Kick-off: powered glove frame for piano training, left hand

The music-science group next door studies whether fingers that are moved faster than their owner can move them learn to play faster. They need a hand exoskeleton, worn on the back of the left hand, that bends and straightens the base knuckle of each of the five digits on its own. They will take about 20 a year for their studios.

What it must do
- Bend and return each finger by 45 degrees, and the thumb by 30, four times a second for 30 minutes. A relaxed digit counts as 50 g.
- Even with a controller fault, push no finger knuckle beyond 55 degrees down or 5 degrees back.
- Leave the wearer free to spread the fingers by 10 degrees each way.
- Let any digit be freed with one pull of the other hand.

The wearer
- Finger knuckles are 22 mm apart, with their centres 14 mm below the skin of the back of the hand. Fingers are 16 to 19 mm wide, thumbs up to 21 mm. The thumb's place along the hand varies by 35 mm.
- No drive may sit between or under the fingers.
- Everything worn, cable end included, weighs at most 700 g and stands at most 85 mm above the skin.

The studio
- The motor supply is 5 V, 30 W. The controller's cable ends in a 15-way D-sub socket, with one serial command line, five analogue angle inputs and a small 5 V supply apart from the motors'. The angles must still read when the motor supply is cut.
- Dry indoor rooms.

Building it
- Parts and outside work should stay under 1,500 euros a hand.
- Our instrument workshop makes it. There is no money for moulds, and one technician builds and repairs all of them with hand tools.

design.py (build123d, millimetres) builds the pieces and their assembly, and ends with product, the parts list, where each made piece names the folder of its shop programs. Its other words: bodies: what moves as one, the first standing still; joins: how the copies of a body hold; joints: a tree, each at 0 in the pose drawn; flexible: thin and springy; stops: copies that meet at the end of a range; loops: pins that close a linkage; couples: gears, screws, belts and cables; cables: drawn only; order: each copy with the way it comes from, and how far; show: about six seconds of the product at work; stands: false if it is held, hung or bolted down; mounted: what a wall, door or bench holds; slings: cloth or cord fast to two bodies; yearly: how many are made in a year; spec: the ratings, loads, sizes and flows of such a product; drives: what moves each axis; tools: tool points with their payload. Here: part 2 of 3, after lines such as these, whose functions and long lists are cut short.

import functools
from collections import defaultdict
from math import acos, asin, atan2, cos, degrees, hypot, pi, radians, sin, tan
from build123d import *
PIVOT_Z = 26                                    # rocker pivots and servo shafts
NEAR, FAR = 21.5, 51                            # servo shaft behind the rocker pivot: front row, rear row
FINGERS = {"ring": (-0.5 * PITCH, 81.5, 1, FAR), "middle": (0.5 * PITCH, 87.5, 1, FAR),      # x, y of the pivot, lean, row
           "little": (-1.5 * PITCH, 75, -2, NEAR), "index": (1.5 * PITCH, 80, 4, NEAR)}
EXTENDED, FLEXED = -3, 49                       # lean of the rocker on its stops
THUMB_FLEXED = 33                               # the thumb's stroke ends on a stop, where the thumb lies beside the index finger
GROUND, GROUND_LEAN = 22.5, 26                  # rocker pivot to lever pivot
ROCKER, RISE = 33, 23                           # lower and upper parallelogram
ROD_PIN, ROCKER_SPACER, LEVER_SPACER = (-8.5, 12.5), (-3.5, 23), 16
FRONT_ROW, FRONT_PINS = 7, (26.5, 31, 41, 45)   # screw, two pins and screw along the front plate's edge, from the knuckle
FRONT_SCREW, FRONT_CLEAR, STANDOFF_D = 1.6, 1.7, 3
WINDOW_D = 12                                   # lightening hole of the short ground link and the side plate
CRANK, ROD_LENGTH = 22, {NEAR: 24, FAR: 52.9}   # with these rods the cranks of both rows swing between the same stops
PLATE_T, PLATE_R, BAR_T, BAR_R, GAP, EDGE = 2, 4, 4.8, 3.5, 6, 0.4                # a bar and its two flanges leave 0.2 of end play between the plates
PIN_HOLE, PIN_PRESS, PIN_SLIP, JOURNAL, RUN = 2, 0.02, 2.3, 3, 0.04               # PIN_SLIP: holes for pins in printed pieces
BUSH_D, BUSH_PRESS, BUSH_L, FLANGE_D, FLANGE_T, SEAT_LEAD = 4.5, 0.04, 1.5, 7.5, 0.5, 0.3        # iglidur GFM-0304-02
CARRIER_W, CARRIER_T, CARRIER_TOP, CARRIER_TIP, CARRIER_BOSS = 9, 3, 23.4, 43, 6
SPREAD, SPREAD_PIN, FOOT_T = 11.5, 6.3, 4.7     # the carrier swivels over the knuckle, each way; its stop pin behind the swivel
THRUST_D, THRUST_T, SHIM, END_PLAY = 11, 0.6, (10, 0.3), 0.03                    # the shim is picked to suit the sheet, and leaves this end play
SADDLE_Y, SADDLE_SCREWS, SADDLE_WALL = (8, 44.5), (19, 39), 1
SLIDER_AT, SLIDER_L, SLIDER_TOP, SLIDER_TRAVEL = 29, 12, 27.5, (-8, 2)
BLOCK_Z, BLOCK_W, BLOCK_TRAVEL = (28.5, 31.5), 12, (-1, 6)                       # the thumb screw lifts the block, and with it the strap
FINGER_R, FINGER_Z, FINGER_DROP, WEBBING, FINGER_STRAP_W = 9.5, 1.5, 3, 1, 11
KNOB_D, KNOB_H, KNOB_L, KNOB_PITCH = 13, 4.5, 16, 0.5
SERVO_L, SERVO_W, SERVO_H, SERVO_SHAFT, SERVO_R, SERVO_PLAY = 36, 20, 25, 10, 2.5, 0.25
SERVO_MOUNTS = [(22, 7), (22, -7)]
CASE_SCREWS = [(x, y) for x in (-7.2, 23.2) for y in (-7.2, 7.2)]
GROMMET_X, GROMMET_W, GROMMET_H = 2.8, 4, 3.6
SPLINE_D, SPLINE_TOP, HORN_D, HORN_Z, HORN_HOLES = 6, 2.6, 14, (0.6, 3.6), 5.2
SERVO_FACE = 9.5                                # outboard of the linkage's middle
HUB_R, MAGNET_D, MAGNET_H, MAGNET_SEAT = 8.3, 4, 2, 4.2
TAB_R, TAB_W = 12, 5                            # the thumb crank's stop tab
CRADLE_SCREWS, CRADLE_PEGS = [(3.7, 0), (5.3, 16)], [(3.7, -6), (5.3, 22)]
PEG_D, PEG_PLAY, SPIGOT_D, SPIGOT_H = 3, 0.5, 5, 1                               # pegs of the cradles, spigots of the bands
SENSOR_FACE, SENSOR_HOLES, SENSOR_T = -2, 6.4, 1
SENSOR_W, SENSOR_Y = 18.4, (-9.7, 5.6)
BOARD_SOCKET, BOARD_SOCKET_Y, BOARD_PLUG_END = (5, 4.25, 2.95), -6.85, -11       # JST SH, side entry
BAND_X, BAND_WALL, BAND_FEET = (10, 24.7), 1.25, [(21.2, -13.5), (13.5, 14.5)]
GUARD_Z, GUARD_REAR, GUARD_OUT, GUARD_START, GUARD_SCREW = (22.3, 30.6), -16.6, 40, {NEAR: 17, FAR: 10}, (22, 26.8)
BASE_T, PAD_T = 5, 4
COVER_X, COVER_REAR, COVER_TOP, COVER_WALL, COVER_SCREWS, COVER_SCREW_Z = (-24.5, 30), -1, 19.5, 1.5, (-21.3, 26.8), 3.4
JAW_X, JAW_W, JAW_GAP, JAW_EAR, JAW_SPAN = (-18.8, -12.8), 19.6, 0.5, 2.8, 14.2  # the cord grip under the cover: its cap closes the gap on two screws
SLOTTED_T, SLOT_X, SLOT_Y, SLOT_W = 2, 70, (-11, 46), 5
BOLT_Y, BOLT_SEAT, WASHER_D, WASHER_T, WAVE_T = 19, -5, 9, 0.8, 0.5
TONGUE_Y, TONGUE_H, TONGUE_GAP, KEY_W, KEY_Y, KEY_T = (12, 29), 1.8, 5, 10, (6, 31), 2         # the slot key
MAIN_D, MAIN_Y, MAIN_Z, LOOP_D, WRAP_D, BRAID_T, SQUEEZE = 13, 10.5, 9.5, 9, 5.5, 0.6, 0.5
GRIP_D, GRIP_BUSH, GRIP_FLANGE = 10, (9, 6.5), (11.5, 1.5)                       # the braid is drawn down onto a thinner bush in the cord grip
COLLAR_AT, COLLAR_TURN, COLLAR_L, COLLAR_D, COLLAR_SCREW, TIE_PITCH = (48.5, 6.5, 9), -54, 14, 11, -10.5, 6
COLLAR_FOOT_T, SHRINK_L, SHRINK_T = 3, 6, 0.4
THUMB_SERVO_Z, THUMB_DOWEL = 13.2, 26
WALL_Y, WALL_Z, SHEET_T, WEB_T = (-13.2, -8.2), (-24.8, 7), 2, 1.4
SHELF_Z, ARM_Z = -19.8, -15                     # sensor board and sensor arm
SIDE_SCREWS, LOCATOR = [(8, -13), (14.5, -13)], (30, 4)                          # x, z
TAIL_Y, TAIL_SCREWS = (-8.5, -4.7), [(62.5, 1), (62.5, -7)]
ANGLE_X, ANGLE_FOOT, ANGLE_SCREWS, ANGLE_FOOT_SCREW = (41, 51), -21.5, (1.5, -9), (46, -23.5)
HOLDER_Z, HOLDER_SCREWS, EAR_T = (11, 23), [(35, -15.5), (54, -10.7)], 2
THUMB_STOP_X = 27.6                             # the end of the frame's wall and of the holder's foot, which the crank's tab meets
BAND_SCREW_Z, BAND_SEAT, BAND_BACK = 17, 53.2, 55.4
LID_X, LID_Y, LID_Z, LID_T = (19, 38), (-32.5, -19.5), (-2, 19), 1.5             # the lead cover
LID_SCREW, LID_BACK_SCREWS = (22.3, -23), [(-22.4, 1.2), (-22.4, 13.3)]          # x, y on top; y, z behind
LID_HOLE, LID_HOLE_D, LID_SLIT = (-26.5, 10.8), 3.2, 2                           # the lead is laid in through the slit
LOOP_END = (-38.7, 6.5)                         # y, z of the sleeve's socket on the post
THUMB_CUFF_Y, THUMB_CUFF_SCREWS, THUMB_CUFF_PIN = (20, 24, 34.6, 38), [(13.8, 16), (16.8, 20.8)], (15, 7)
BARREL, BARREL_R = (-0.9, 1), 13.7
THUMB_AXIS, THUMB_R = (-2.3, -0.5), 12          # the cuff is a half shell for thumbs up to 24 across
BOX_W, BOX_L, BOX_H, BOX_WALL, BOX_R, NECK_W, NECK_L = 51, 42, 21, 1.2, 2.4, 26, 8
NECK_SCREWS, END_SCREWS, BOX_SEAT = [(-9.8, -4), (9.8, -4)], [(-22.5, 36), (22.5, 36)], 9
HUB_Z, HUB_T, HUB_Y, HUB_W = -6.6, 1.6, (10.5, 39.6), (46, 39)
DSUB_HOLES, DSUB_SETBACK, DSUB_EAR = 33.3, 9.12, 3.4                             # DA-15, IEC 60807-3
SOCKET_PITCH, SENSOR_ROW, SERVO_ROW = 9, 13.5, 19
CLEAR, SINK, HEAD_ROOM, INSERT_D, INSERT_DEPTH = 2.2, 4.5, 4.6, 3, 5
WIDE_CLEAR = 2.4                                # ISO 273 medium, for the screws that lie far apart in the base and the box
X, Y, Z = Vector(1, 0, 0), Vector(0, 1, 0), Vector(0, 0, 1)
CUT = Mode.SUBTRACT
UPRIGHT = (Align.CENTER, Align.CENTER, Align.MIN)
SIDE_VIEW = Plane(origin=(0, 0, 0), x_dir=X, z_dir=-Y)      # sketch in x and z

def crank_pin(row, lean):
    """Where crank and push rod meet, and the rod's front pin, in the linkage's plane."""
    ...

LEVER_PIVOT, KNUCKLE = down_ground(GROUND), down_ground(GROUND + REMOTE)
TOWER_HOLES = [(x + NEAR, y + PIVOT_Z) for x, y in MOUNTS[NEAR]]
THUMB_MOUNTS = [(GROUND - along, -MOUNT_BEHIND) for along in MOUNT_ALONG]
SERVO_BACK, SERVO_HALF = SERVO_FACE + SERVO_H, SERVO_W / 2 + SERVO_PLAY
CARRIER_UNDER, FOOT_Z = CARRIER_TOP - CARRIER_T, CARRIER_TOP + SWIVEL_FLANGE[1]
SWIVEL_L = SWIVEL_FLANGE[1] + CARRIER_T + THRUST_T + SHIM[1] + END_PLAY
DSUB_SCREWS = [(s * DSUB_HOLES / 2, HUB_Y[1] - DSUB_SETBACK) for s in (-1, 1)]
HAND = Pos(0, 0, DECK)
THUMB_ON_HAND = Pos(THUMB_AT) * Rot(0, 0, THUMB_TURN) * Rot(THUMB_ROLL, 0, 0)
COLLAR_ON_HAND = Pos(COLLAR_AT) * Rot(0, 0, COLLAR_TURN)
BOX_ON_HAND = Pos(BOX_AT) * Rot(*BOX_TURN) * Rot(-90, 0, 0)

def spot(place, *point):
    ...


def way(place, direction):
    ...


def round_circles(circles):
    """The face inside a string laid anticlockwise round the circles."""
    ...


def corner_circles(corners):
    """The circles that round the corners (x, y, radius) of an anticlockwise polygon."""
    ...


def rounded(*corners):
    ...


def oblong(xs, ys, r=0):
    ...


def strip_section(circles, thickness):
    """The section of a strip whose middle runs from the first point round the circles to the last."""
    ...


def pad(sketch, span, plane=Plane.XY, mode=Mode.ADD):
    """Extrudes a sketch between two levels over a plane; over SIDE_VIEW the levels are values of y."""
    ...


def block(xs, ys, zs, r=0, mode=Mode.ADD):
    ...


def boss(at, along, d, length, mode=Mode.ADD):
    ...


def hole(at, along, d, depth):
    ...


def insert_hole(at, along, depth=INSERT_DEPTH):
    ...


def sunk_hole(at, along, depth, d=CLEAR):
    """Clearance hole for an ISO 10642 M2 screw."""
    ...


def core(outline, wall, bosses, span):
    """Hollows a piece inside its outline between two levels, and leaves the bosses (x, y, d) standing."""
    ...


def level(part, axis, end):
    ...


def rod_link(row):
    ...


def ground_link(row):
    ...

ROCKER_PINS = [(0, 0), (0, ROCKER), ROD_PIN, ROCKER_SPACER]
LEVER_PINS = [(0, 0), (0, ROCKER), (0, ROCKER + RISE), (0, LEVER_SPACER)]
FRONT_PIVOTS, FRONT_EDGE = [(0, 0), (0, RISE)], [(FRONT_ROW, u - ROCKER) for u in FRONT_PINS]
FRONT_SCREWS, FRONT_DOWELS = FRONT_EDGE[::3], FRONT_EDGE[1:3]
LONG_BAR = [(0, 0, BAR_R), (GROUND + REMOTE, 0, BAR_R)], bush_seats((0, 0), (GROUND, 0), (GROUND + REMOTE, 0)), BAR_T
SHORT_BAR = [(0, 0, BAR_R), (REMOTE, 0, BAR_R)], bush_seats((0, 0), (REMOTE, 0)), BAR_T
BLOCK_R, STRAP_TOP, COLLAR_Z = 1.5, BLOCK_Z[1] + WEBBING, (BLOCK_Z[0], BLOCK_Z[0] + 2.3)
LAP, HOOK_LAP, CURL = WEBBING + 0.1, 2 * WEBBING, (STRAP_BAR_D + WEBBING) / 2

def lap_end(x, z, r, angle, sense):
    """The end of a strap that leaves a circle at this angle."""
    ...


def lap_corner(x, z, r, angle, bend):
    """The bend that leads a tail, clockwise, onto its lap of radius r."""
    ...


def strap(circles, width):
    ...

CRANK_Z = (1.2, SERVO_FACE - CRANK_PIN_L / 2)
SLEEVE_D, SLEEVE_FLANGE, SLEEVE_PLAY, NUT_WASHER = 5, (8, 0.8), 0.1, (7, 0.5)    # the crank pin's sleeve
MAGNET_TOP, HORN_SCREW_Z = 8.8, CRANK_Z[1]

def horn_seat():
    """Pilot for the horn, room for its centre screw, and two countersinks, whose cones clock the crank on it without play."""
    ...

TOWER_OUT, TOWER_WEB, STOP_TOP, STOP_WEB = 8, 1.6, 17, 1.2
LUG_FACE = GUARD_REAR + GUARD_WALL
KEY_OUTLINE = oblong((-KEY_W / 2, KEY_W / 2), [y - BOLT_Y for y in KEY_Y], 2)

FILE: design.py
def make_sleeve_collar():
    """Slit socket for the thumb sleeve, which two cable ties draw shut on the rubber bush inside it."""
    floor = -COLLAR_AT[2]
    with BuildPart() as part:
        boss((-COLLAR_L / 2, 0, 0), X, COLLAR_D, COLLAR_L)
        chamfer(part.edges().filter_by(GeomType.CIRCLE), EDGE)
        heel, toe = COLLAR_SCREW + 2.2, -5.6
        pad(rounded((heel, floor, 0), (toe, floor, 0), (toe, floor + 2.5, 0), (-1.5, floor + 4.2, 0), (-5, -1, 0), (heel, floor + 5, 0)), (-1.65, 1.65), Plane.YZ)
        block((-2.8, 2.8), (heel, toe), (floor, floor + 5))
        pad(rounded((-2.8, COLLAR_SCREW - 2.8, 2.7), (2.8, COLLAR_SCREW - 2.8, 2.7), (2.8, toe, 0), (-2.8, toe, 0)), (floor, floor + COLLAR_FOOT_T))
        hole((0, COLLAR_SCREW, floor), Z, CLEAR, COLLAR_FOOT_T)
        hole((-COLLAR_L / 2, 0, 0), X, LOOP_D - SQUEEZE, COLLAR_L)
        block((-COLLAR_L, COLLAR_L), (-0.5, 0.5), (-COLLAR_D, 0), mode=CUT)
    return part.part


# ---------------------------------------------------------------- thumb unit
SHEET_Y = (WALL_Y[0] - SHEET_T, WALL_Y[0])
SERVO_X = (GROUND - SERVO_SHAFT - SERVO_PLAY, GROUND - SERVO_SHAFT + SERVO_L + SERVO_PLAY)
SERVO_TOP = THUMB_SERVO_Z + SERVO_H
THUMB_SERVO_MOUNT = (GROUND + SERVO_MOUNTS[1][0], SERVO_MOUNTS[1][1], HOLDER_Z[0])      # the crank sweeps under the other one
THUMB_CRANK_Z = (1.2, THUMB_SERVO_Z - GAP / 2 - PLATE_T)


def make_thumb_post():
    """Slides under the slotted plate on the slot key, and carries the thumb frame."""
    deck = Plane(THUMB_ON_HAND.inverse())
    lid_in, lid_under = LID_X[1] - LID_T, LID_Z[1] - LID_T
    with BuildPart() as part:
        pad(rounded((LID_X[0] - 2, -3, 0), (lid_in, -3, 0), (lid_in, lid_under, 2), (LID_X[0] - 2, lid_under, 0)), LID_Y, SIDE_VIEW)
        block((3.5, LID_X[0] - 0.3), (LID_Y[0], SHEET_Y[0]), (-3, 19), 1.5)
        block((3.5, LID_X[0] - 0.3), (-20.8, SHEET_Y[0]), (ANGLE_FOOT - 4.5, 0), 1.5)
        block((13, ANGLE_X[1]), (-28.5, -18.5), (ANGLE_FOOT - 4.5, ANGLE_FOOT), 3.5)
        pad(rounded(*oblong((SLOT_X - 6.3, SLOT_X + 6.3), (KEY_Y[0] - 1.3, KEY_Y[1] + 1.3), 3.3)), (-4, -0.3), deck)
        pad(rounded(*oblong((SLOT_X - 6, SLOT_X + 6), (11, KEY_Y[1] + 1), 3)), (-8, -1), deck)
        boss(deck.from_local_coords((SLOT_X, BOLT_Y, -1)), -deck.z_dir, 11.4, 24)
        pad(Pos(SLOT_X, BOLT_Y) * round_circles([(x, y, r + 0.1) for x, y, r in corner_circles(KEY_OUTLINE)]), (-KEY_T, 1), deck, CUT)
        boss((31, *LOOP_END), X, LOOP_D + 3, 10)
        block((31, lid_in), (LOOP_END[0], LID_Y[0] + 1), (LOOP_END[1] - 3, LOOP_END[1] + 3))
        hole((31, *LOOP_END), X, LOOP_D, 10)
        block((24.8, lid_in), (LID_Y[0] + 2, LID_HOLE[0] + 1.5), (-3, 14), mode=CUT)                              # way for the sensor lead
        hole((lid_in - 3, *LID_HOLE), X, 4, 3)
        hole(deck.from_local_coords((SLOT_X, BOLT_Y, 0)), -deck.z_dir, 4.3, 6)
        with BuildSketch(deck.offset(BOLT_SEAT)):
            with Locations((SLOT_X, BOLT_Y)):
                RegularPolygon(7.3 / 2, 6, major_radius=False)                                                   # ISO 4017 M4 head
        extrude(amount=-42, mode=CUT)
        slit = [(SLOT_X, BOLT_Y, WASHER_D / 2 + 0.25), (SLOT_X - WASHER_D, BOLT_Y, WASHER_D / 2 + 0.25)]          # for a washer under the bolt's head
        pad(round_circles(slit), (BOLT_SEAT - 0.3, BOLT_SEAT + WASHER_T), deck, CUT)
        block((12.8, 23.3), (LID_Y[0] + 1.6, -21), (-3, 11), 1, CUT)                                             # cored from below
        block((20, 42), (-26.7, -20.3), (ANGLE_FOOT - 4.5, ANGLE_FOOT - 1.5), 2, CUT)
        for zs, depth in (((1, 16.5), 4.3), ((ANGLE_FOOT - 3, -17), 2.5)):                                       # pockets behind the frame
            pad(rounded(*oblong((5.7, LID_X[0] - 2.5), zs, 2)), (SHEET_Y[0] - depth, SHEET_Y[0]), SIDE_VIEW, CUT)
        for x, z in SIDE_SCREWS:
            insert_hole((x, SHEET_Y[0], z), -Y, 6)
        hole((LOCATOR[0], LID_Y[1], LOCATOR[1]), -Y, PIN_SLIP, 4)
        insert_hole((*LID_SCREW, lid_under), -Z)
        for y, z in LID_BACK_SCREWS:
            insert_hole((lid_in, y, z), -X)
        insert_hole((*ANGLE_FOOT_SCREW, ANGLE_FOOT), -Z)
    return part.part


def make_thumb_frame():
    floor, top = WALL_Z
    with BuildPart() as part:
        pad(rounded((-7, -9, 0), (3, floor, 3), (50, floor, 2), (57, -11, 0), (57, top, 0), (THUMB_STOP_X, top, 0), (THUMB_STOP_X, -BAR_T / 2, 0), (-7, -BAR_T / 2, 0)), WALL_Y, SIDE_VIEW)
        block((-7, 26.5), (WALL_Y[0], -5.4), (-9, -BAR_T / 2))                                                   # seat of the ground link
        block((-7, -4.6), (WALL_Y[0], 6), (-9, top), 1)                                                          # shield before the lever
        block((GROUND - 9.6, GROUND + 9.6), (WALL_Y[0], 5), (floor, SHELF_Z), 2)
        block((HOLDER_SCREWS[0][0] - 3, HOLDER_SCREWS[0][0] + 3), (HOLDER_SCREWS[0][1] - 3, WALL_Y[1]), (-2, top), 2)
        pad(rounded((54, -15, 0), (76, -13, 3), (76, 5, 2), (54, 5, 0)), TAIL_Y, SIDE_VIEW)
        block((53, 64), (-11.8, WALL_Y[1]), (-14, -11), 1.5)
        for corners in (oblong((33.5, 42), (-22.3, 1), 2), oblong((43.2, 49), (-22.3, -13), 2)):           # pockets
            pad(rounded(*corners), (WALL_Y[0] + WEB_T, WALL_Y[1]), SIDE_VIEW, CUT)
        pad(rounded((3.7, -22.8, 1), (11.5, -22.8, 1), (11.5, -16.5, 1), (0, -16.5, 0.5)), (WALL_Y[0] + WEB_T, WALL_Y[1]), SIDE_VIEW, CUT)
        pad(rounded(*oblong((66, 74.3), (-11, 3.3), 1.5)), (TAIL_Y[0] + WEB_T, TAIL_Y[1]), SIDE_VIEW, CUT)
        block((5.5, 20), (WALL_Y[0] + WEB_T, -6.8), (-7.5, -BAR_T / 2), 1.5, CUT)
        block((GROUND - 3.6, GROUND + 3.6), WALL_Y, (SHELF_Z, SHELF_Z + 5), mode=CUT)                            # window for the sensor's plug
        block((GROUND - 9.5, GROUND + 9.5), (SENSOR_Y[0] - 0.3, WALL_Y[1]), (SHELF_Z, SHELF_Z + SENSOR_T + 0.4), mode=CUT)
        block((GROUND - 3.4, GROUND + 3.4), (-4, 3), (floor, SHELF_Z), 1, CUT)
        block((GROUND + 3.4, GROUND + 8.4), (WALL_Y[1], -4), (floor, SHELF_Z), 1, CUT)                           # probes reach the board's two pads
        for x, y in THUMB_MOUNTS:
            insert_hole((x, y, -BAR_T / 2), -Z)
        for s in (-1, 1):
            insert_hole((GROUND + s * SENSOR_HOLES, 0, SHELF_Z), -Z)
        for x, y in HOLDER_SCREWS:
            insert_hole((x, y, top), -Z)
        for x, z in SIDE_SCREWS:
            hole((x, WALL_Y[0], z), Y, CLEAR, 5)
        for z in ANGLE_SCREWS:
            insert_hole((ANGLE_FOOT_SCREW[0], WALL_Y[0], z), Y)
        for x, z in TAIL_SCREWS:
            sunk_hole((x, TAIL_Y[0], z), Y, 4)
        hole((LOCATOR[0], WALL_Y[0], LOCATOR[1]), Y, CLEAR, 4)
    return part.part


def make_thumb_tail():
    """Guard behind the crank."""
    face = TAIL_Y[1] + SHEET_T
    with BuildPart() as part:
        for end, inset, zs in ((67.5, 0, (-12, 12)), (67.2, 0.3, (-12.6, -12)), (70, 0, (WALL_Z[0], -12.6))):
            pad(rounded((57.7 + inset, face + inset, 0), (end, face + inset, 2), (end, 9 - inset, 4), (57.7 + inset, 9 - inset, 1)), zs)
        chamfer(level(part, Axis.Z, -1), 0.8)
        for end, top in ((65.9, 10.6), (68.6, -14)):                                                             # cored from below
            pad(rounded((59.2, face + 1.5, 0.5), (end, face + 1.5, 0.5), (end, 7.5, 2.6), (59.2, 7.5, 0.5)), (WALL_Z[0], top), mode=CUT)
        for x, z in TAIL_SCREWS:
            block((58.5, 66.5), (face + 1, face + 5), (z - 2.7, z + 2.7))
            insert_hole((x, face, z), Y, 6)
    return part.part


SIDE_PLATE = oblong((4.5, 25.5), (-16.5, 5), 2), [*((*p, CLEAR) for p in SIDE_SCREWS), (15, -4, WINDOW_D)]
TAIL_PLATE = oblong((56, 72.5), (-12, 6), 1), [(*p, CLEAR) for p in TAIL_SCREWS]


def flat_plate(corners, holes):
    with BuildPart() as part:
        pad(rounded(*corners), (0, SHEET_T))
        for x, y, d in holes:
            with Locations((x, y, SHEET_T)):
                Hole(d / 2)
    return part.part


def make_side_plate():
    return flat_plate(*SIDE_PLATE)


def make_tail_plate():
    return flat_plate(*TAIL_PLATE)


ANGLE_TOP, ANGLE_TOE, ANGLE_TOE_R = 6, -28.5, 4


def make_angle_bracket():
    y, z, r = SHEET_Y[0] + SHEET_T / 2, ANGLE_FOOT + SHEET_T / 2, 1.5 * SHEET_T
    with BuildPart() as part:
        pad(strip_section([(ANGLE_TOE, z, 0), (y - r, z + r, r), (y, ANGLE_TOP, 0)], SHEET_T), ANGLE_X, Plane.YZ)
        fillet(part.edges().filter_by(Axis.Z).group_by(Axis.Y)[0], ANGLE_TOE_R)
        hole((*ANGLE_FOOT_SCREW, ANGLE_FOOT), Z, CLEAR, SHEET_T)
        for z in ANGLE_SCREWS:
            hole((ANGLE_FOOT_SCREW[0], SHEET_Y[0], z), Y, CLEAR, SHEET_T)
    return part.part


LID_R, LID_BEND, VENT_Y, LID_VENTS = 2.5, 2, -27.5, [(6.6, 5), (3.4, 3)]         # vents: z, length


def make_lead_cover():
    x, z, r = LID_X[1] - LID_T / 2, LID_Z[1] - LID_T / 2, LID_BEND + LID_T / 2
    with BuildPart() as part:
        pad(strip_section([(LID_X[0], z, 0), (x - r, z - r, -r), (x, LID_Z[0], 0)], LID_T), LID_Y, SIDE_VIEW)
        fillet(part.edges().filter_by(Axis.Z).group_by(Axis.X)[0], LID_R)
        hole((*LID_SCREW, LID_Z[1]), -Z, CLEAR, LID_T)
        with BuildSketch(Plane.YZ.offset(LID_X[1])):
            with Locations(*LID_BACK_SCREWS):
                Circle(CLEAR / 2)
            with Locations(LID_HOLE):
                Circle(LID_HOLE_D / 2)
                Rectangle(LID_HOLE[0] - LID_Y[0], LID_SLIT, align=(Align.MAX, Align.CENTER))
            for height, length in LID_VENTS:
                with Locations((VENT_Y, height)):
                    SlotOverall(length, LID_T)
        extrude(amount=-LID_T, mode=CUT)
    return part.part


def make_thumb_servo_holder():
    low, high = HOLDER_Z
    front, rear = SERVO_X
    with BuildPart() as part:
        block((front - 2, rear + 2), (-SERVO_HALF - 2, SERVO_HALF + 2), HOLDER_Z, SERVO_R + 2)
        fillet(level(part, Axis.Z, -1), 0.8)
        block((rear, BAND_SEAT), (-4.5, 4.5), HOLDER_Z)
        block((THUMB_STOP_X, rear + 1), (WALL_Y[0], WALL_Y[1] - 0.3), (WALL_Z[1], low + 2))
        for x, y in HOLDER_SCREWS:
            pad(round_circles([(x, y, 3.2), (min(x, rear - 2), WALL_Y[0] + 2, 2)]), (WALL_Z[1], WALL_Z[1] + EAR_T))
        flank = THUMB_STOP_X - GROUND - TAB_W
        pad(Pos(GROUND, 0) * Rot(0, 0, EXTENDED - THUMB_FLEXED) * rounded(*oblong((flank - 4, flank), (-TAB_R, -HUB_R))), (WALL_Z[1], low))     # extension stop
        near, far = ((*p, WALL_Z[1] + EAR_T) for p in HOLDER_SCREWS)
        hole(near, -Z, 2.6, EAR_T)              # wide, so that the servo settles in line with the pivot
        sunk_hole(far, -Z, EAR_T)               # its cone takes the servo's reaction without play
        block(SERVO_X, (-SERVO_HALF, SERVO_HALF), (THUMB_SERVO_Z, high), SERVO_R - 0.2, CUT)
        hole((GROUND, 0, WALL_Z[1]), Z, 2 * HUB_R + 1, THUMB_SERVO_Z - WALL_Z[1])
        hole(THUMB_SERVO_MOUNT, Z, CLEAR, 3)
        hole(THUMB_SERVO_MOUNT, -Z, HEAD_ROOM, 5)
        insert_hole((BAND_SEAT, 0, BAND_SCREW_Z), -X)
    return part.part


def make_thumb_servo_band():
    """Holds the servo down and covers its lead: a lip over the servo's front, a screw behind."""
    front, low, top = SERVO_X[0], SERVO_TOP - 5, SERVO_TOP + GROMMET_H + 1.3
    with BuildPart() as part:
        pad(rounded((front - 1.4, low, 0), (front, low, 0),
                    (front, SERVO_TOP, 0), (BAND_SEAT, SERVO_TOP, 3.5), (BAND_SEAT, BAND_SCREW_Z - 3.5, 0), (BAND_BACK, BAND_SCREW_Z - 3.5, 0),
                    (BAND_BACK, SERVO_TOP - 0.5, 2), (47.5, top, 3), (15, top, 3), (front - 1.4, SERVO_TOP + 1, 2)), (-4.6, 4.6), SIDE_VIEW)
        pad(rounded((GROUND, SERVO_TOP, 0), (SERVO_X[1], SERVO_TOP, 0), (SERVO_X[1], 25, 0), (BAND_BACK, 25, 0), (BAND_BACK, 33, 0), (BAND_SEAT, 33.5, 0),
                    (BAND_SEAT, SERVO_TOP - 1.3, 0), (47, top - 1.2, 0), (GROUND, top - 1.2, 0)), (-2.4, 2.4), SIDE_VIEW, CUT)
        sunk_hole((BAND_BACK, 0, BAND_SCREW_Z), -X, BAND_BACK - BAND_SEAT)
    return part.part


def make_thumb_crank():
    """Lies on the upper rocker plate and drives it through two grooved pins, pressed into holes that are drilled to size. Its tab ends the thumb's stroke both ways."""
    (low, high), outline = THUMB_CRANK_Z, round_circles([(0, 0, HUB_R - 1), (0, ROCKER, 4.2), (*ROD_PIN, BAR_R)])
    with BuildPart() as part:
        pad(outline, (high - 5.5, high))
        chamfer(level(part, Axis.Z, 0), EDGE)
        core(outline, 1.5, [(0, 0, 2 * HUB_R), (*ROD_PIN, 2 * BAR_R), (*ROCKER_SPACER, 2 * BAR_R)], (high - 4, high))
        boss((0, 0, low), Z, 2 * HUB_R, high - low)
        face = THUMB_STOP_X - GROUND
        pad(Rot(0, 0, THUMB_FLEXED + GROUND_LEAN - 90) * rounded((TAB_W - face, 0, 0), (-face, 0, 0), (-face, -TAB_R, 0.5), (TAB_W - face, -TAB_R, 0.5)),
            (THUMB_SERVO_Z - HOLDER_Z[0] + 0.5, high))
        horn_seat()
        for x, y in (ROD_PIN, ROCKER_SPACER):
            hole((x, y, high), -Z, PIN_HOLE, 5.5)
    return part.part


SPACER_H = -ARM_Z - PLATE_T / 2 - GAP / 2 - PLATE_T


def make_thumb_spacer():
    outline = round_circles([(*ROD_PIN, BAR_R), (-1, 19, 3), (0, ROCKER, 3.8)])
    with BuildPart() as part:
        pad(outline, (0, SPACER_H))
        core(outline, 1.2, [(*ROD_PIN, 5.2), (*ROCKER_SPACER, 5.2)], (1.2, SPACER_H))
        with Locations((*ROD_PIN, SPACER_H), (*ROCKER_SPACER, SPACER_H)):
            Hole(PIN_SLIP / 2)
    return part.part


def make_thumb_arm():
    """From the knuckle: x toward the linkage, y along the thumb."""
    with BuildPart() as part:
        pad(rounded((22, 4.2, 3), (47.8, 4.2, 2), (47.8, 10, 2), (38, 12, 2), (33.5, 19.5, 4), (18.5, 28.5, 2), (15.3, 27, 1), (14.3, 21.5, 1), (9.8, 15.5, 2), (15, 9.5, 3)),
            (-GAP / 2, GAP / 2))
        pad(rounded((42, 11.5, 0), (36, 22, 0), (14, 32, 0), (14, 24.3, 0), (21, 24.3, 0), (22, 17.5, 0)), (0.5, GAP), mode=CUT)
        pad(rounded((15, 11.5, 0.5), (21.5, 6.3, 0.5), (22.5, 10.7, 0.5), (40, 10.7, 0.2), (21, 16.4, 0.5), (18, 12.2, 0.5)), (GAP / 2 - 1, GAP / 2), mode=CUT)       # sunk field, with a rim along the outer edge
        for x, d in zip(FRONT_PINS, (STANDOFF_D + 0.2, PIN_SLIP, PIN_SLIP, STANDOFF_D + 0.2)):
            hole((x, FRONT_ROW, GAP / 2), -Z, d, GAP)
        for x, y in THUMB_CUFF_SCREWS:
            sunk_hole((x, y, -GAP / 2), Z, GAP)
    return part.part

def make_thumb_cuff():
    """A half shell: the thumb is laid in from the side, and the strap closes it."""
    y0, y1, y2, y3 = THUMB_CUFF_Y
    seat = GAP / 2
    cheek = rounded((*THUMB_AXIS, 0), (7.4, -11.2, 1), (12.9, -4, 5), (12.9, seat, 0), (17.2, seat, 0), (17.2, 9, 2), (12, 14, 4), (3, 17.5, 4), (-10, 12, 1.5), (-11.8, 10, 0.7))
    with BuildPart() as part:
        pad(rounded((12.9, seat, 0), (17.2, seat, 0), (17.2, 9, 2), (14.6, 11.5, 0.5), (11, 9.5, 0)), (y1 + 3.3, y2), SIDE_VIEW)      # the keeper on the pin is part of the cuff
        hole((BARREL[0], y0, BARREL[1]), Y, 2 * (BARREL_R + WEBBING + 0.2), y3 - y0)
        boss((BARREL[0], y0, BARREL[1]), Y, 2 * BARREL_R, y3 - y0)
        pad(cheek, (y0, y3), SIDE_VIEW, Mode.INTERSECT)
        for ys in ((y0, y1), (y2, y3)):
            pad(cheek, ys, SIDE_VIEW)
        pad(rounded((10.8, 13, 2.5), (17, 13, 2.5), (19.8, 19, 2), (19.8, y1, 1), (10.8, y1, 0)), (seat, seat + 6.5))
        for ys in ((y0, y0 + 2), (y3 - 2, y3)):                                                                  # recess in each cheek
            pad(rounded((-4.5, 13, 0.3), (13.6, 10.3, 0.3), (11.2, 12.9, 2), (3, 16.2, 2.5)), ys, SIDE_VIEW, CUT)
        hole((THUMB_AXIS[0], 0, THUMB_AXIS[1]), Y, 2 * THUMB_R, y3)
        hole((THUMB_CUFF_PIN[0], y3, THUMB_CUFF_PIN[1]), -Y, PIN_SLIP, 14.2)
        for x, y in THUMB_CUFF_SCREWS:
            insert_hole((x, y, seat), Z, 4.5)
    return part.part


THUMB_LOOP_R, THUMB_LAP = BARREL_R + WEBBING / 2, (126, 55)                      # the strap's outer turn lies over the inner one between these angles
THUMB_LOOP = [lap_end(*BARREL, THUMB_LOOP_R, THUMB_LAP[0], 1), (*BARREL, -THUMB_LOOP_R), (*THUMB_AXIS, -THUMB_R - WEBBING / 2),
              lap_corner(*BARREL, THUMB_LOOP_R + HOOK_LAP, THUMB_LAP[0] + 7, 3), (*BARREL, -THUMB_LOOP_R - HOOK_LAP), lap_end(*BARREL, THUMB_LOOP_R + HOOK_LAP, THUMB_LAP[1], -1)]
THUMB_HOOK = [lap_end(*BARREL, THUMB_LOOP_R + WEBBING, THUMB_LAP[0], 1), (*BARREL, -THUMB_LOOP_R - WEBBING), lap_end(*BARREL, THUMB_LOOP_R + WEBBING, THUMB_LAP[1], -1)]
THUMB_STRAP_W = 10


def make_thumb_strap():
    return strap(THUMB_LOOP, THUMB_STRAP_W)


# ---------------------------------------------------------------- connector box
DSUB_Z = HUB_Z + HUB_T + 6.25
HUB_OUTLINE = [(-HUB_W[0] / 2, HUB_Y[0], 1), (HUB_W[0] / 2, HUB_Y[0], 1), (HUB_W[0] / 2, 27, 1), (HUB_W[1] / 2, 29, 1), (HUB_W[1] / 2, HUB_Y[1], 0.5),
               (-HUB_W[1] / 2, HUB_Y[1], 0.5), (-HUB_W[1] / 2, 29, 1), (-HUB_W[0] / 2, 27, 1)]


@functools.cache
def box_shell():
    """Both halves as one hollow body, with the sleeve's neck and the plug's window."""
    w, h = BOX_W / 2, BOX_H / 2
    with BuildPart() as part:
        pad(rounded((-w, 0, 3), (-NECK_W / 2, 0, 2), (-NECK_W / 2, -NECK_L, 2.5), (NECK_W / 2, -NECK_L, 2.5), (NECK_W / 2, 0, 2), (w, 0, 3), (w, BOX_L, 3), (-w, BOX_L, 3)), (-h, h))
        fillet(level(part, Axis.Z, 0) + level(part, Axis.Z, -1), BOX_R)
        with BuildPart(mode=CUT) as room:
            block((BOX_WALL - w, w - BOX_WALL), (BOX_WALL, BOX_L - BOX_WALL), (BOX_WALL - h, h - BOX_WALL), 3 - BOX_WALL)
            fillet(level(room, Axis.Z, 0) + level(room, Axis.Z, -1), BOX_R - BOX_WALL)
            for x, y in END_SCREWS:
                hole((x, y, -h), Z, 5.4, BOX_H)
        hole((0, -NECK_L, 0), Y, MAIN_D - SQUEEZE, NECK_L + BOX_WALL)
        for half, height in ((13.4, 4.7), (19.7, 2.9)):                                                          # the plug's shell, its screw locks
            block((-half, half), (BOX_L - BOX_WALL, BOX_L), (DSUB_Z - height, DSUB_Z + height), mode=CUT)
    return part.part


def box_screws(through, tapped, side):
    for x, y in through:
        hole((x, y, 0), Z * side, WIDE_CLEAR, BOX_H)
        hole((x, y, side * BOX_SEAT), Z * side, 4.3, BOX_H)
    for x, y in tapped:
        insert_hole((x, y, 0), Z * side)


def make_box_tray():
    with BuildPart() as part:
        add(box_shell())
        split(bisect_by=Plane.XY, keep=Keep.BOTTOM)
        for x, y in DSUB_SCREWS:
            boss((x, y, HUB_Z), -Z, 7, 3)
            hole((x, y, HUB_Z), -Z, 4, BOX_H)
        for s in (-1, 1):
            block(sorted((s * (HUB_W[0] / 2 - 1), s * (BOX_W / 2 - 1))), (HUB_Y[0], SERVO_ROW + 3), (1.1 - BOX_H / 2, HUB_Z))
        box_screws(END_SCREWS, NECK_SCREWS, -1)
    return part.part


def make_box_lid():
    with BuildPart() as part:
        add(box_shell())
        split(bisect_by=Plane.XY, keep=Keep.TOP)
        for s in (-1, 1):                                                                                        # lips that locate it
            inner = BOX_W / 2 - BOX_WALL
            block(sorted((s * (inner - 1.5), s * (inner - 0.3))), (4, 28), (-1.5, 2))
            block(sorted((s * (inner - 1.5), s * (inner + 0.5))), (4, 28), (0.3, 2))
        box_screws(NECK_SCREWS, END_SCREWS, 1)
    return part.part


def make_hub_board():
    with BuildPart() as part:
        pad(rounded(*HUB_OUTLINE), (0, HUB_T))
        with Locations(*((x, y, HUB_T) for x, y in DSUB_SCREWS)):
            Hole(3.2 / 2)
    return part.part


# ---------------------------------------------------------------- bought parts
def spline_section():
    return Face(Wire.make_polygon([Vector(SPLINE_D / 2 - 0.3 * (k % 2), 0).rotate(Axis.Z, 9 * k) for k in range(40)]))


CASE_SCREW_Z, CAP_H = 1.2 - SERVO_H, 3.8


def make_servo_case():
    xs, ys = (-SERVO_SHAFT, SERVO_L - SERVO_SHAFT), (-SERVO_W / 2, SERVO_W / 2)
    with BuildPart() as part:
        block(xs, ys, (CAP_H - SERVO_H, 0), SERVO_R)
        chamfer(level(part, Axis.Z, 0), 0.6)
        block((xs[0] + 0.3, xs[1] - 0.3), (ys[0] + 0.3, ys[1] - 0.3), (-SERVO_H, CAP_H - SERVO_H), SERVO_R - 0.3)          # bottom cap
        block((GROMMET_X - GROMMET_W / 2, GROMMET_X + GROMMET_W / 2), (-GROMMET_W / 2, GROMMET_W / 2), (-SERVO_H - GROMMET_H, -SERVO_H))
        block((xs[0], xs[0] + 1.5), (-1.5, 1.5), (-SERVO_H, 2 - SERVO_H), mode=CUT)
        for x, y in CASE_SCREWS:
            block((x - 2.9, x + 2.9), (y - 2.9, y + 2.9), (-SERVO_H, CASE_SCREW_Z), 1.5, CUT)
            hole((x, y, CASE_SCREW_Z), Z, 1.6, 7)
        block((6, 19), (-7.6, 7.6), (-SERVO_H, 0.2 - SERVO_H), 0.5, CUT)                                         # recess for the label
        for k in range(3):                                                                                       # vents
            for s in (-1, 1):
                block((12 + 2.4 * k, 13.2 + 2.4 * k), sorted((s * 8.6, s * 11)), (-SERVO_H, 3 - SERVO_H), mode=CUT)
        hole((0, 0, 0), -Z, SPLINE_D + 0.06, 6)
        for x, y in SERVO_MOUNTS:
            hole((x, y, 0), -Z, 2, 5)
    return part.part


def make_servo_shaft():
    with BuildPart() as part:
        boss((0, 0, -5.95), Z, SPLINE_D, 5.95 + HORN_Z[0])
        pad(spline_section(), (HORN_Z[0], SPLINE_TOP))
        hole((0, 0, SPLINE_TOP), -Z, 2, 6)
    return part.part


def make_servo_horn():
    with BuildPart() as part:
        boss((0, 0, HORN_Z[0]), Z, HORN_D, HORN_Z[1] - HORN_Z[0])
        chamfer(level(part, Axis.Z, -1), 0.3)
        pad(spline_section(), (HORN_Z[0], SPLINE_TOP), mode=CUT)
        hole((0, 0, 0), Z, CLEAR, HORN_Z[1])
        for s in (-1, 1):
            hole((s * HORN_HOLES, 0, 0), Z, 2, HORN_Z[1])
    return part.part


def cross_recess(z, size):
    for a, b in ((size, 0.5), (0.5, size)):
        block((-a / 2, a / 2), (-b / 2, b / 2), (z - size / 2.5, z), mode=CUT)


def make_pan_screw(d, length, head, height):
    with BuildPart() as part:
        boss((0, 0, 0), Z, head, height)
        fillet(level(part, Axis.Z, -1), 0.5 * height)
        boss((0, 0, 0), -Z, d, length)
        cross_recess(height, head / 2)
    return part.part


def make_sunk_screw(length):
    with BuildPart() as part:
        with BuildSketch(Plane.XZ):
            Polygon((0, 0), (0, -length), (1, -length), (1, -1.24), (2.24, 0), align=None)
        revolve(axis=Axis.Z)
        with BuildSketch():
            RegularPolygon(0.75, 6)
        extrude(amount=-0.8, mode=CUT)
    return part.part


def make_shoulder_screw(shoulder, threaded):
    with BuildPart() as part:
        boss((0, 0, shoulder), Z, 5.5, 1.8)
        fillet(level(part, Axis.Z, -1), 0.7)
        boss((0, 0, 0), Z, JOURNAL - RUN, shoulder)
        boss((0, 0, 0), -Z, 2, threaded)
        cross_recess(shoulder + 1.8, 2.6)
    return part.part


def make_nut(d, across, height):
    with BuildPart() as part:
        with BuildSketch():
            RegularPolygon(across / 2, 6, major_radius=False)
            Circle(d / 2, mode=CUT)
        extrude(amount=height)
    return part.part


def make_ring(d, bore, span, flange=None):
    with BuildPart() as part:
        boss((0, 0, span[0]), Z, d, span[1] - span[0])
        if flange:
            boss((0, 0, span[1]), Z, *flange)
        Hole(bore / 2)
    return part.part


def make_dowel(d, length):
    with BuildPart() as part:
        Cylinder(d / 2, length, align=UPRIGHT)
        chamfer(part.edges().filter_by(GeomType.CIRCLE), 0.2)
    return part.part


def make_thumb_screw():
    with BuildPart() as part:
        boss((0, 0, 0), Z, KNOB_D, KNOB_H)
        chamfer(level(part, Axis.Z, 0), 0.5)
        chamfer(level(part, Axis.Z, -1), 0.9)
        with BuildSketch():
            with PolarLocations(KNOB_D / 2, 36):
                Rectangle(0.45, 0.45, rotation=45)
        extrude(amount=KNOB_H, mode=CUT)
        boss((0, 0, 0), -Z, 3, KNOB_L)
    return part.part


def make_wing_nut():
    with BuildPart() as part:
        Cone(4, 3.2, 5.2, align=UPRIGHT)
        for s in (-1, 1):
            pad(round_circles([(s * 3, 2.6, 1.2), (s * 7.6, 8, 2.4)]), (-0.8, 0.8), SIDE_VIEW)
        Hole(2)
    return part.part


CLAMP_BOLT_L = 12


def make_clamp_bolt():
    with BuildPart() as part:
        with BuildSketch():
            RegularPolygon(3.5, 6, major_radius=False)
        extrude(amount=2.8)
        boss((0, 0, 0), -Z, 4, CLAMP_BOLT_L)
    return part.part


def make_cable_tie(d):
    with BuildPart() as part:
        Cylinder(d / 2 + 0.9, 2.5)
        block((d / 2 + 0.3, d / 2 + 4.3), (-2.3, 2.3), (-2.2, 2.2), 0.8)
        block((d / 2 + 3.3, d / 2 + 5), (-1, 1), (-1.3, 1.3), mode=CUT)
        Hole(d / 2)
    return part.part


def make_tether_plug():
    """Right-angle DA-15 plug, on the hub board's top."""
    edge = HUB_Y[1]
    with BuildPart() as part:
        block((-19.5, 19.5), (edge - 12.3, edge), (0, DSUB_EAR))
        block((-13, 13), (edge - 12.3, edge), (0, 10.5))
        block((-19.5, 19.5), (edge, edge + 0.7), (0, 12.5))
        shell = [(-11.8, 2, 2), (11.8, 2, 2), (13.1, 10.5, 2), (-13.1, 10.5, 2)]
        pad(rounded(*shell), (edge + 0.7, edge + 6.6), SIDE_VIEW)
        pad(rounded(*((x * 0.96, 6.25 + (z - 6.25) * 0.88, 1.5) for x, z, _ in shell)), (edge + 1, edge + 6.6), SIDE_VIEW, CUT)
        for k in range(15):
            boss(((k - 7) * 1.385, edge + 1, 7.67 - 2.84 * (k % 2)), Y, 1, 5)
        with BuildSketch(SIDE_VIEW.offset(-edge - 0.7)):                                                         # screw locks, 4-40 UNC
            with Locations(*((x, 6.25) for x, _ in DSUB_SCREWS)):
                RegularPolygon(4.75 / 2, 6, major_radius=False)
                Circle(2.8 / 2, mode=CUT)
        extrude(amount=-5.9)
        for x, y in DSUB_SCREWS:
            hole((x, y, 0), Z, 3.2, DSUB_EAR)
    return part.part


SERVO_SOCKET, SENSOR_SOCKET = (7.9, 4.5, 8), (6, 3.5, 5.5)


def make_socket(w, d, h):
    """A keyed three-way header with its plug."""
    with BuildPart() as part:
        Box(w, d, h - 2, align=UPRIGHT)
        Box(w - 0.8, d - 0.8, h, align=UPRIGHT)
        block((-1, 1), (d / 2 - 0.4, d / 2), (2, h), mode=CUT)
    return part.part


def make_board_socket():
    """A keyed side-entry header with its plug, on the sensor board's top."""
    w, d, h = BOARD_SOCKET
    with BuildPart() as part:
        block((-w / 2, w / 2), (BOARD_SOCKET_Y - d / 2, BOARD_SOCKET_Y + d / 2), (0, h))
        block((0.5 - w / 2, w / 2 - 0.5), (BOARD_PLUG_END, BOARD_SOCKET_Y), (0.2, h - 0.2))
    return part.part


def smooth_way(start, entry, between, leave, end):
    """Straight from start to entry, freely through the points between, straight from leave to end."""
    start, entry, leave, end = map(Vector, (start, entry, leave, end))
    return Wire([Edge.make_line(start, entry), Edge.make_spline([entry, *between, leave], [(entry - start).normalized(), (end - leave).normalized()]), Edge.make_line(leave, end)])


MAIN_WAY = smooth_way((JAW_X[1], MAIN_Y, MAIN_Z), (COVER_X[0], MAIN_Y, MAIN_Z), [(-33, 7.7, 10.4), (-48, 0, 11), (-67, -11.5, 9), (-82.5, -20.3, 3.2)],
                      spot(BOX_ON_HAND, 0, -NECK_L - 1, 0), spot(BOX_ON_HAND, 0, BOX_WALL, 0))
LOOP_WAY = smooth_way(spot(COLLAR_ON_HAND, -COLLAR_L / 2, 0, 0), spot(COLLAR_ON_HAND, COLLAR_L / 2 + SHRINK_L, 0, 0), [(62, -10.5, 8.5), (73, -22, 5.5), (84, -29.5, -0.5), (92.5, -28.5, -8), (93.5, -21.5, -14.5)],
                      spot(THUMB_ON_HAND, 42, *LOOP_END), spot(THUMB_ON_HAND, 31, *LOOP_END))
WRAP_WAY = smooth_way((58.4, -5, 21.5), (58.4, -11, 21.5), [(57, -22, 19), (52.5, -31, 18.5), (44, -36, 18.5)], (35, -37, 18), (30, -37, 17.7))


def sleeve(path, d, wall):
    with BuildPart() as part:
        with BuildSketch(Plane(origin=path @ 0, z_dir=path % 0)):
            Circle(d / 2)
            Circle(d / 2 - wall, mode=CUT)
        sweep(path=path)
    return part.part


def make_main_sleeve():
    rim = [(JAW_X[1], GRIP_D / 2), (JAW_X[0] - 0.3, GRIP_D / 2), (COVER_X[0], MAIN_D / 2)]
    with BuildPart() as part:
        add(sleeve(Wire(MAIN_WAY.order_edges()[1:]), MAIN_D, BRAID_T))
        with BuildSketch(Plane(origin=(0, MAIN_Y, MAIN_Z), x_dir=X, z_dir=Z)):
            Polygon(*rim, *((x, r - BRAID_T) for x, r in rim[::-1]), align=None)
        revolve(axis=Axis((0, MAIN_Y, MAIN_Z), X))
    return part.part


def make_thumb_sleeve():
    return sleeve(LOOP_WAY, LOOP_D, BRAID_T)


def make_spiral_wrap():
    with BuildPart() as part:
        add(sleeve(WRAP_WAY, WRAP_D, 0.6))
        for k in range(5):
            t = 0.2 + 0.17 * k
            with Locations(Plane(origin=WRAP_WAY @ t, x_dir=Z.cross(WRAP_WAY % t), z_dir=WRAP_WAY % t) * Rot(0, 25, 0) * Pos(0, 2.5, 0)):
                Box(8, 6, 0.9, mode=CUT)
    return part.part


# ---------------------------------------------------------------- where each copy sits, what holds it, and its step of the order
PLACES, BODIES = defaultdict(list), {"frame": []}
JOINS, JOINTS, LOOPS, COUPLES, STOPS, DRIVES, TOOLS, ORDER, MAIN_LINE = [], [], [], [], [], [], [], [], []
SERVO_STALL, SERVO_SPEED, STEP_UP = 0.43, 370, 1.5          # N m and degrees a second at 5 V; the crank stage, on average
SERVO_RATED = SERVO_STALL / 3                               # no rating is published: a third of stall


def put(piece, place, body="frame"):
    PLACES[piece].append(place)
    BODIES.setdefault(body, []).append(name := f"{piece}-{len(PLACES[piece])}")
    return name


def join(how, copies, *hosts):
    JOINS.extend([copy, host, how] for copy in copies for host in hosts)


def step(copies, frame=None, direction=Z, travel=15):
    copies = [copies] if isinstance(copies, str) else copies
    return {"put": copies, "from": list(way(frame, direction)), "travel": travel} if frame else {"put": copies}


def group(name, *steps):
    ORDER.append({"group": name, "steps": list(steps)})
    return "@" + name


def fit(piece, frame, points, up, body="frame", into=(), travel=15, how="press"):
    """Screws, inserts, pins or bushes that come in from one side: their step, and their joins."""
    copies = [put(piece, frame * Plane(origin=p, z_dir=up).location, body) for p in points]
    join(how, copies, *into)
    return step(copies, frame, up, travel)


def hinge(name, on, moves, frame, **more):
    JOINTS.append({"name": name, "type": "hinge", "on": on, "moves": moves, "at": list(frame.position), "axis": list(way(frame, -Z)), **more})


def pinned(first, second, frame):
    LOOPS.append({"between": [first, second], "at": list(frame.position), "axis": list(way(frame, -Z))})


def linkage(name, plane, lean, flexed, row, stand, rod=None):
    """The bars with their bushes, the pins and both sides' plates. Gives the steps before and after the cuff's link goes in."""
    turned, along = Rot(0, 0, -lean), Rot(0, 0, GROUND_LEAN - 90)
    rocker, lever = plane * turned, plane * Pos(LEVER_PIVOT) * turned
    front = plane * Pos(KNUCKLE) * turned * Pos(0, ROCKER)
    long_bar, short_bar = rocker * Pos(0, ROCKER) * turned.inverse() * along, lever * Pos(0, ROCKER + RISE) * turned.inverse() * along
    bars = [("Long ground link" if row == FAR else "Short ground link", plane, ground_link(row), stand),
            ("Long bar", long_bar, LONG_BAR, f"{name} long bar"), ("Short bar", short_bar, SHORT_BAR, f"{name} short bar")]
    if rod:
        bars.append(("Long rod" if row == FAR else "Short rod", rod, rod_link(row), f"{name} rod"))
    bushed = []
    for piece, place, (_, holes, _), body in bars:
        bar = put(piece, place, body)
        bushed.append(group(body if body != stand else f"{name} ground link", step(bar),
                            *(fit("Flanged bush", place, [(x, y, s * BAR_T / 2) for x, y, d in holes if d == BUSH_D], Z * s, body, [bar], 5) for s in (1, -1))))
    sides, pins = {1: [], -1: []}, []
    for piece, place, pivots, spacers, body in (("Rocker plate", rocker, ROCKER_PINS[:3 if rod else 2], [ROCKER_SPACER] if rod else [], "rocker"),
                                                ("Lever plate", lever, LEVER_PINS[:3], LEVER_PINS[3:], "lever"),
                                                ("Front plate", front, FRONT_PIVOTS, FRONT_DOWELS[1:] if rod else [], "carrier")):
        pair = [put(piece, place * Pos(0, 0, s * (GAP + PLATE_T) / 2), f"{name} {body}") for s in sides]
        pins.append(fit("Stepped pin", place, [(*p, 0) for p in pivots], Z, f"{name} {body}", pair))
        if spacers:
            pins.append(fit("Grooved pin 2x10", place, [(*p, -GAP / 2 - PLATE_T) for p in spacers], Z, f"{name} {body}", pair))
        for s, plate in zip(sides, pair):
            sides[s].append(plate)
    hinge(f"{name} knuckle", stand, f"{name} rocker", rocker, range=[EXTENDED - lean, flexed - lean])
    hinge(f"{name} lever", stand, f"{name} lever", lever)
    hinge(f"{name} long bar", f"{name} rocker", f"{name} long bar", long_bar)
    hinge(f"{name} short bar", f"{name} lever", f"{name} short bar", short_bar)
    hinge(f"{name} carrier", f"{name} long bar", f"{name} carrier", front)
    pinned(f"{name} long bar", f"{name} lever", lever * Pos(0, ROCKER))
    pinned(f"{name} short bar", f"{name} carrier", front * Pos(0, RISE))
    steps = [step(sides[-1]), *pins, *(step(bar, plane) for bar in bushed)]
    return steps, step(sides[1], plane, Z, 5), list(zip(*sides.values())), rocker, front


def servo(name, case_place, shaft_place, stand, turning):
    """A servo with its horn; gives the group, the case, the shaft."""
    case, shaft, horn = put("Servo case", case_place, stand), put("Servo shaft", shaft_place, turning), put("Servo horn", shaft_place, turning)
    screws = fit("Servo case screw", case_place, [(*p, CASE_SCREW_Z) for p in CASE_SCREWS], -Z, stand)       # they come fitted in the servo
    return group(f"{name} servo", step([case, shaft]), screws, step(horn, shaft_place), fit("Screw M2x5", shaft_place, [(0, 0, HORN_Z[1])], Z, turning)), case, shaft


def horn_screws(place, body):
    return fit("Sunk screw M2x5", place, [(s * HORN_HOLES, 0, HORN_SCREW_Z) for s in (-1, 1)], Z, body)  # set with thread locker


def front_screws(front, body):
    return [fit("Screw M1.6x4", front, [(*p, s * (GAP / 2 + PLATE_T)) for p in FRONT_SCREWS], Z * s, body) for s in (1, -1)]


def sensor(name, place, body):
    """A sensor board with its socket."""
    board, socket = put("Sensor board", place, body), put("Board socket", place * Pos(0, 0, SENSOR_T), body)
    join("solder", [socket], board)
    return group(f"{name} sensor", step(board), step(socket, place))


def finger_cuff(name, cuff, block):
    """The carrier with its saddle, and the thumb screw that draws the strap tight. Gives the steps that hang it on the swivel block."""
    slide, bar, shoe, lifted, turning = cuff * Pos(0, SLIDER_AT, 0), *(f"{name} {body}" for body in ("cuff", "slider", "strap block", "thumb screw"))
    carrier, saddle, slider = put("Cuff carrier", cuff, bar), put("Finger saddle", cuff, bar), put("Cuff slider", slide, shoe)
    rider, collar, band, hook = (put(piece, slide, lifted) for piece in ("Strap block", "Strap collar", "Finger strap", "Finger hook tape"))
    knob, foot = put("Thumb screw", slide * Pos(0, 0, CARRIER_TOP + KNOB_L), turning), put("Thin nut M3", slide * Pos(0, 0, CARRIER_TOP), turning)
    nut = fit("Insert M3x3", slide, [(0, 0, BLOCK_Z[0])], -Z, lifted, [rider])
    eyelet = fit("Brass washer", slide, [(0, 0, STRAP_TOP)], Z, lifted, [band], how="glue")
    stop = fit("Grooved pin 2x6", cuff, [(0, -SPREAD_PIN, CARRIER_TOP - 2)], Z, f"{name} carrier", [block])["put"][0]
    join("glue", [band, collar], rider)
    join("sew", [hook], band)
    neighbours = sorted(FINGERS, key=lambda other: FINGERS[other][0])
    k = neighbours.index(name)
    JOINTS.append({"name": f"{name} spread", "type": "hinge", "on": f"{name} carrier", "moves": bar, "at": list(spot(cuff, 0, 0, CARRIER_TOP)), "axis": list(way(cuff, -Z)),
                   "range": [-SPREAD, SPREAD], "holds_by": "hand", "after": {f"{other} spread": SPREAD if n > k else -SPREAD for n, other in enumerate(neighbours) if n != k}})
    JOINTS.append({"name": f"{name} cuff", "type": "slide", "on": bar, "moves": shoe, "at": list(spot(slide, 0, 0, CARRIER_TOP)), "axis": list(way(cuff, Y)),
                   "range": list(SLIDER_TRAVEL), "holds_by": [knob, carrier]})
    JOINTS.append({"name": f"{name} thumb screw", "type": "hinge", "on": shoe, "moves": turning, "at": list(spot(slide, 0, 0, SLIDER_TOP)), "axis": list(way(cuff, -Z)),
                   "range": [360 * end / KNOB_PITCH for end in BLOCK_TRAVEL]})
    JOINTS.append({"name": f"{name} strap", "type": "slide", "on": shoe, "moves": lifted, "at": list(spot(slide, 0, 0, BLOCK_Z[0])), "axis": list(way(cuff, Z))})
    COUPLES.append({"follows": f"{name} strap", "drive": f"{name} thumb screw", "ratio": KNOB_PITCH / 360, "between": [nut["put"][0], knob]})
    STOPS.extend({"joint": f"{name} cuff", "at": end, "between": [slider, saddle]} for end in SLIDER_TRAVEL)
    STOPS.extend({"joint": f"{name} spread", "at": end, "between": [carrier, stop]} for end in (-SPREAD, SPREAD))
    TOOLS.append({"on": saddle, "at": list(spot(slide, 0, 0, FINGER_Z)), "payload_kg": 0.05})
    jack = group(lifted, step(rider), nut, {"put": [band], "in_place": "wound"}, {"put": [hook], "in_place": "threaded"}, step(collar, cuff), eyelet, step(knob, cuff, Z, 20),
                 *({"put": [piece], "path": [list(way(cuff, Z * -drop)), list(way(cuff, Y * 15))]} for piece, drop in ((slider, 9), (foot, 10))))        # the foot is set with thread locker
    seat = group(f"{name} saddle", step(saddle), fit("Insert M2x4", cuff, [(0, y, CARRIER_UNDER) for y in SADDLE_SCREWS], Z, bar, [saddle]))
    whole = group(bar, step(carrier), fit("Swivel bush", cuff, [(0, 0, CARRIER_TOP)], Z, bar, [carrier], 5), step(jack, cuff, Y, 25),
                  {"put": [seat], "path": [list(way(cuff, Z * -2.6)), list(way(cuff, Y * 45))]}, fit("Sunk screw M2x6", cuff, [(0, y, CARRIER_TOP) for y in SADDLE_SCREWS], Z, bar))
    return [step(stop, cuff, -Z), step(whole, cuff, -Z, 30), step(put("Thrust washer", cuff * Pos(0, 0, CARRIER_UNDER - THRUST_T), bar), cuff, -Z),
            step(put("Swivel shim", cuff * Pos(0, 0, FOOT_Z - SWIVEL_L), f"{name} carrier"), cuff, -Z),
            fit("Swivel screw", cuff, [(0, 0, FOOT_Z)], -Z, f"{name} carrier")]                                  # set with thread locker


def finger(name):
    """Gives the steps that set the unit and its band on the base, each screwed down before the next comes."""
    x, y, lean, row = FINGERS[name]
    s, hand = (1, "Right") if x > 0 else (-1, "Left")
    plane, unit, out = HAND * Plane(origin=(x, y, PIVOT_Z), x_dir=Y, z_dir=X).location, HAND * Pos(x, y - row, 0), X * s
    rear, tip = crank_pin(row, lean)
    rod = plane * Pos(rear) * Rot(0, 0, degrees(atan2((tip - rear).Y, (tip - rear).X)))
    # linkage and cuff
    first, closing, plates, rocker, front = linkage(name, plane, lean, FLEXED, row, "frame", rod)
    cuff = front * Plane(origin=(0, -ROCKER, 0), x_dir=Z, z_dir=Y).location
    block = put("Swivel block", front, f"{name} carrier")
    pins = fit("Grooved pin 2x10", front, [(*FRONT_DOWELS[0], -GAP / 2 - PLATE_T)], Z, f"{name} carrier", [block, *plates[2]])
    links = group(f"{name} linkage", *first, pins, step(block, plane), fit("Standoff", front, [(*FRONT_SCREWS[1], 0)], Z, f"{name} carrier"), closing,
                  *front_screws(front, f"{name} carrier"), *finger_cuff(name, cuff, block))
    # servo and crank
    face, arm = Vector(-row, 0, s * SERVO_FACE), rear - Vector(-row, 0)
    case_place, turning = (plane * Plane(origin=face, x_dir=d, z_dir=Z * -s).location for d in (-Y, arm.cross(Z * -s)))
    motor, case, shaft = servo(name, case_place, turning, "frame", f"{name} crank")
    crank = put("Crank", turning, f"{name} crank")
    arm_group = group(f"{name} crank", step(crank), fit("Crank sleeve", turning, [(0, CRANK, CRANK_Z[1])], Z, f"{name} crank", [crank], how="glue"),
                      fit("Magnet", turning, [(0, 0, MAGNET_TOP - MAGNET_H)], Z, f"{name} crank", [crank], how="glue"))
    drive = group(f"{name} drive", step(motor), step(arm_group, turning), horn_screws(turning, f"{name} crank"))
    hinge(f"{name} crank", "frame", f"{name} crank", plane * Pos(-row, 0, s * GAP))
    hinge(f"{name} rod", f"{name} rocker", f"{name} rod", plane * Pos(tip))
    pinned(f"{name} rod", f"{name} crank", rod)
    DRIVES.append({"joint": f"{name} knuckle", "by": [case, shaft], "rated": round(SERVO_RATED / STEP_UP, 3), "peak": round(SERVO_STALL / STEP_UP, 3),
                   "speed": SERVO_SPEED * STEP_UP, "brake": False})
    # the unit on its cradle
    cradle, sensor_holes = put(f"{hand} cradle", unit), [(k * SENSOR_HOLES, PIVOT_Z) for k in (-1, 1)]
    STOPS.extend({"joint": f"{name} knuckle", "at": end - lean, "between": [crank, cradle]} for end in (EXTENDED, FLEXED))
    board = sensor(name, unit * Plane(origin=(s * (SENSOR_FACE - SENSOR_T), 0, PIVOT_Z), x_dir=Y * s, z_dir=out).location, "frame")
    whole = group(f"{name} unit", step(cradle),
                  fit("Insert M2x4", unit, [(s * u, v, 0) for u, v in CRADLE_SCREWS], -Z, into=[cradle]),
                  fit("Insert M2x4", unit, [(s * TOWER_OUT, *p) for p in TOWER_HOLES], out, into=[cradle]),
                  fit("Insert M2x3", unit, [(s * SENSOR_FACE, *p) for p in sensor_holes], -out, into=[cradle]),
                  step(drive, unit, Z, 45), fit("Screw M2x6", unit, [(s * (SERVO_FACE - 3), v, PIVOT_Z - u) for u, v in SERVO_MOUNTS], -out, travel=20),
                  step(board, unit, -out), fit("Screw M2x4", unit, [(s * (SENSOR_FACE - SENSOR_T), *p) for p in sensor_holes], -out),
                  step(links, unit, -out, 30), fit("Screw M2x10", unit, [(-s * BAR_T / 2, *p) for p in TOWER_HOLES], -out),
                  fit("Crank pin", turning, [(0, CRANK, CRANK_Z[1])], Z, f"{name} crank", travel=20),
                  fit("Large washer M2", turning, [(0, CRANK, CRANK_Z[0])], -Z, f"{name} crank"), fit("Nut M2", turning, [(0, CRANK, CRANK_Z[0] - NUT_WASHER[1])], -Z, f"{name} crank"))
    band, rim = put(f"{hand} band", unit), put(f"{name.title()} guard", unit)
    u, z = GUARD_SCREW
    clasp = group(f"{name} band", step(band), fit("Insert M2x4", unit, [(s * a, b, -SPIGOT_H) for a, b in BAND_FEET], -Z, into=[band]),
                  fit("Insert M2x4", unit, [(s * u, LUG_FACE, z)], -Y, into=[band]), step(rim, unit, -Y, 25), fit("Sunk screw M2x5", unit, [(s * u, GUARD_REAR, z)], -Y))
    unit_screws, band_screws = (fit("Sunk screw M2x8", unit, [(s * a, b, -BASE_T) for a, b in points], -Z) for points in (CRADLE_SCREWS, BAND_FEET))
    return [step(whole, HAND, Z, 130), unit_screws, {"put": [clasp], "path": [list(Z * 5), list(out * 3), list(Z * 70)]}, band_screws]
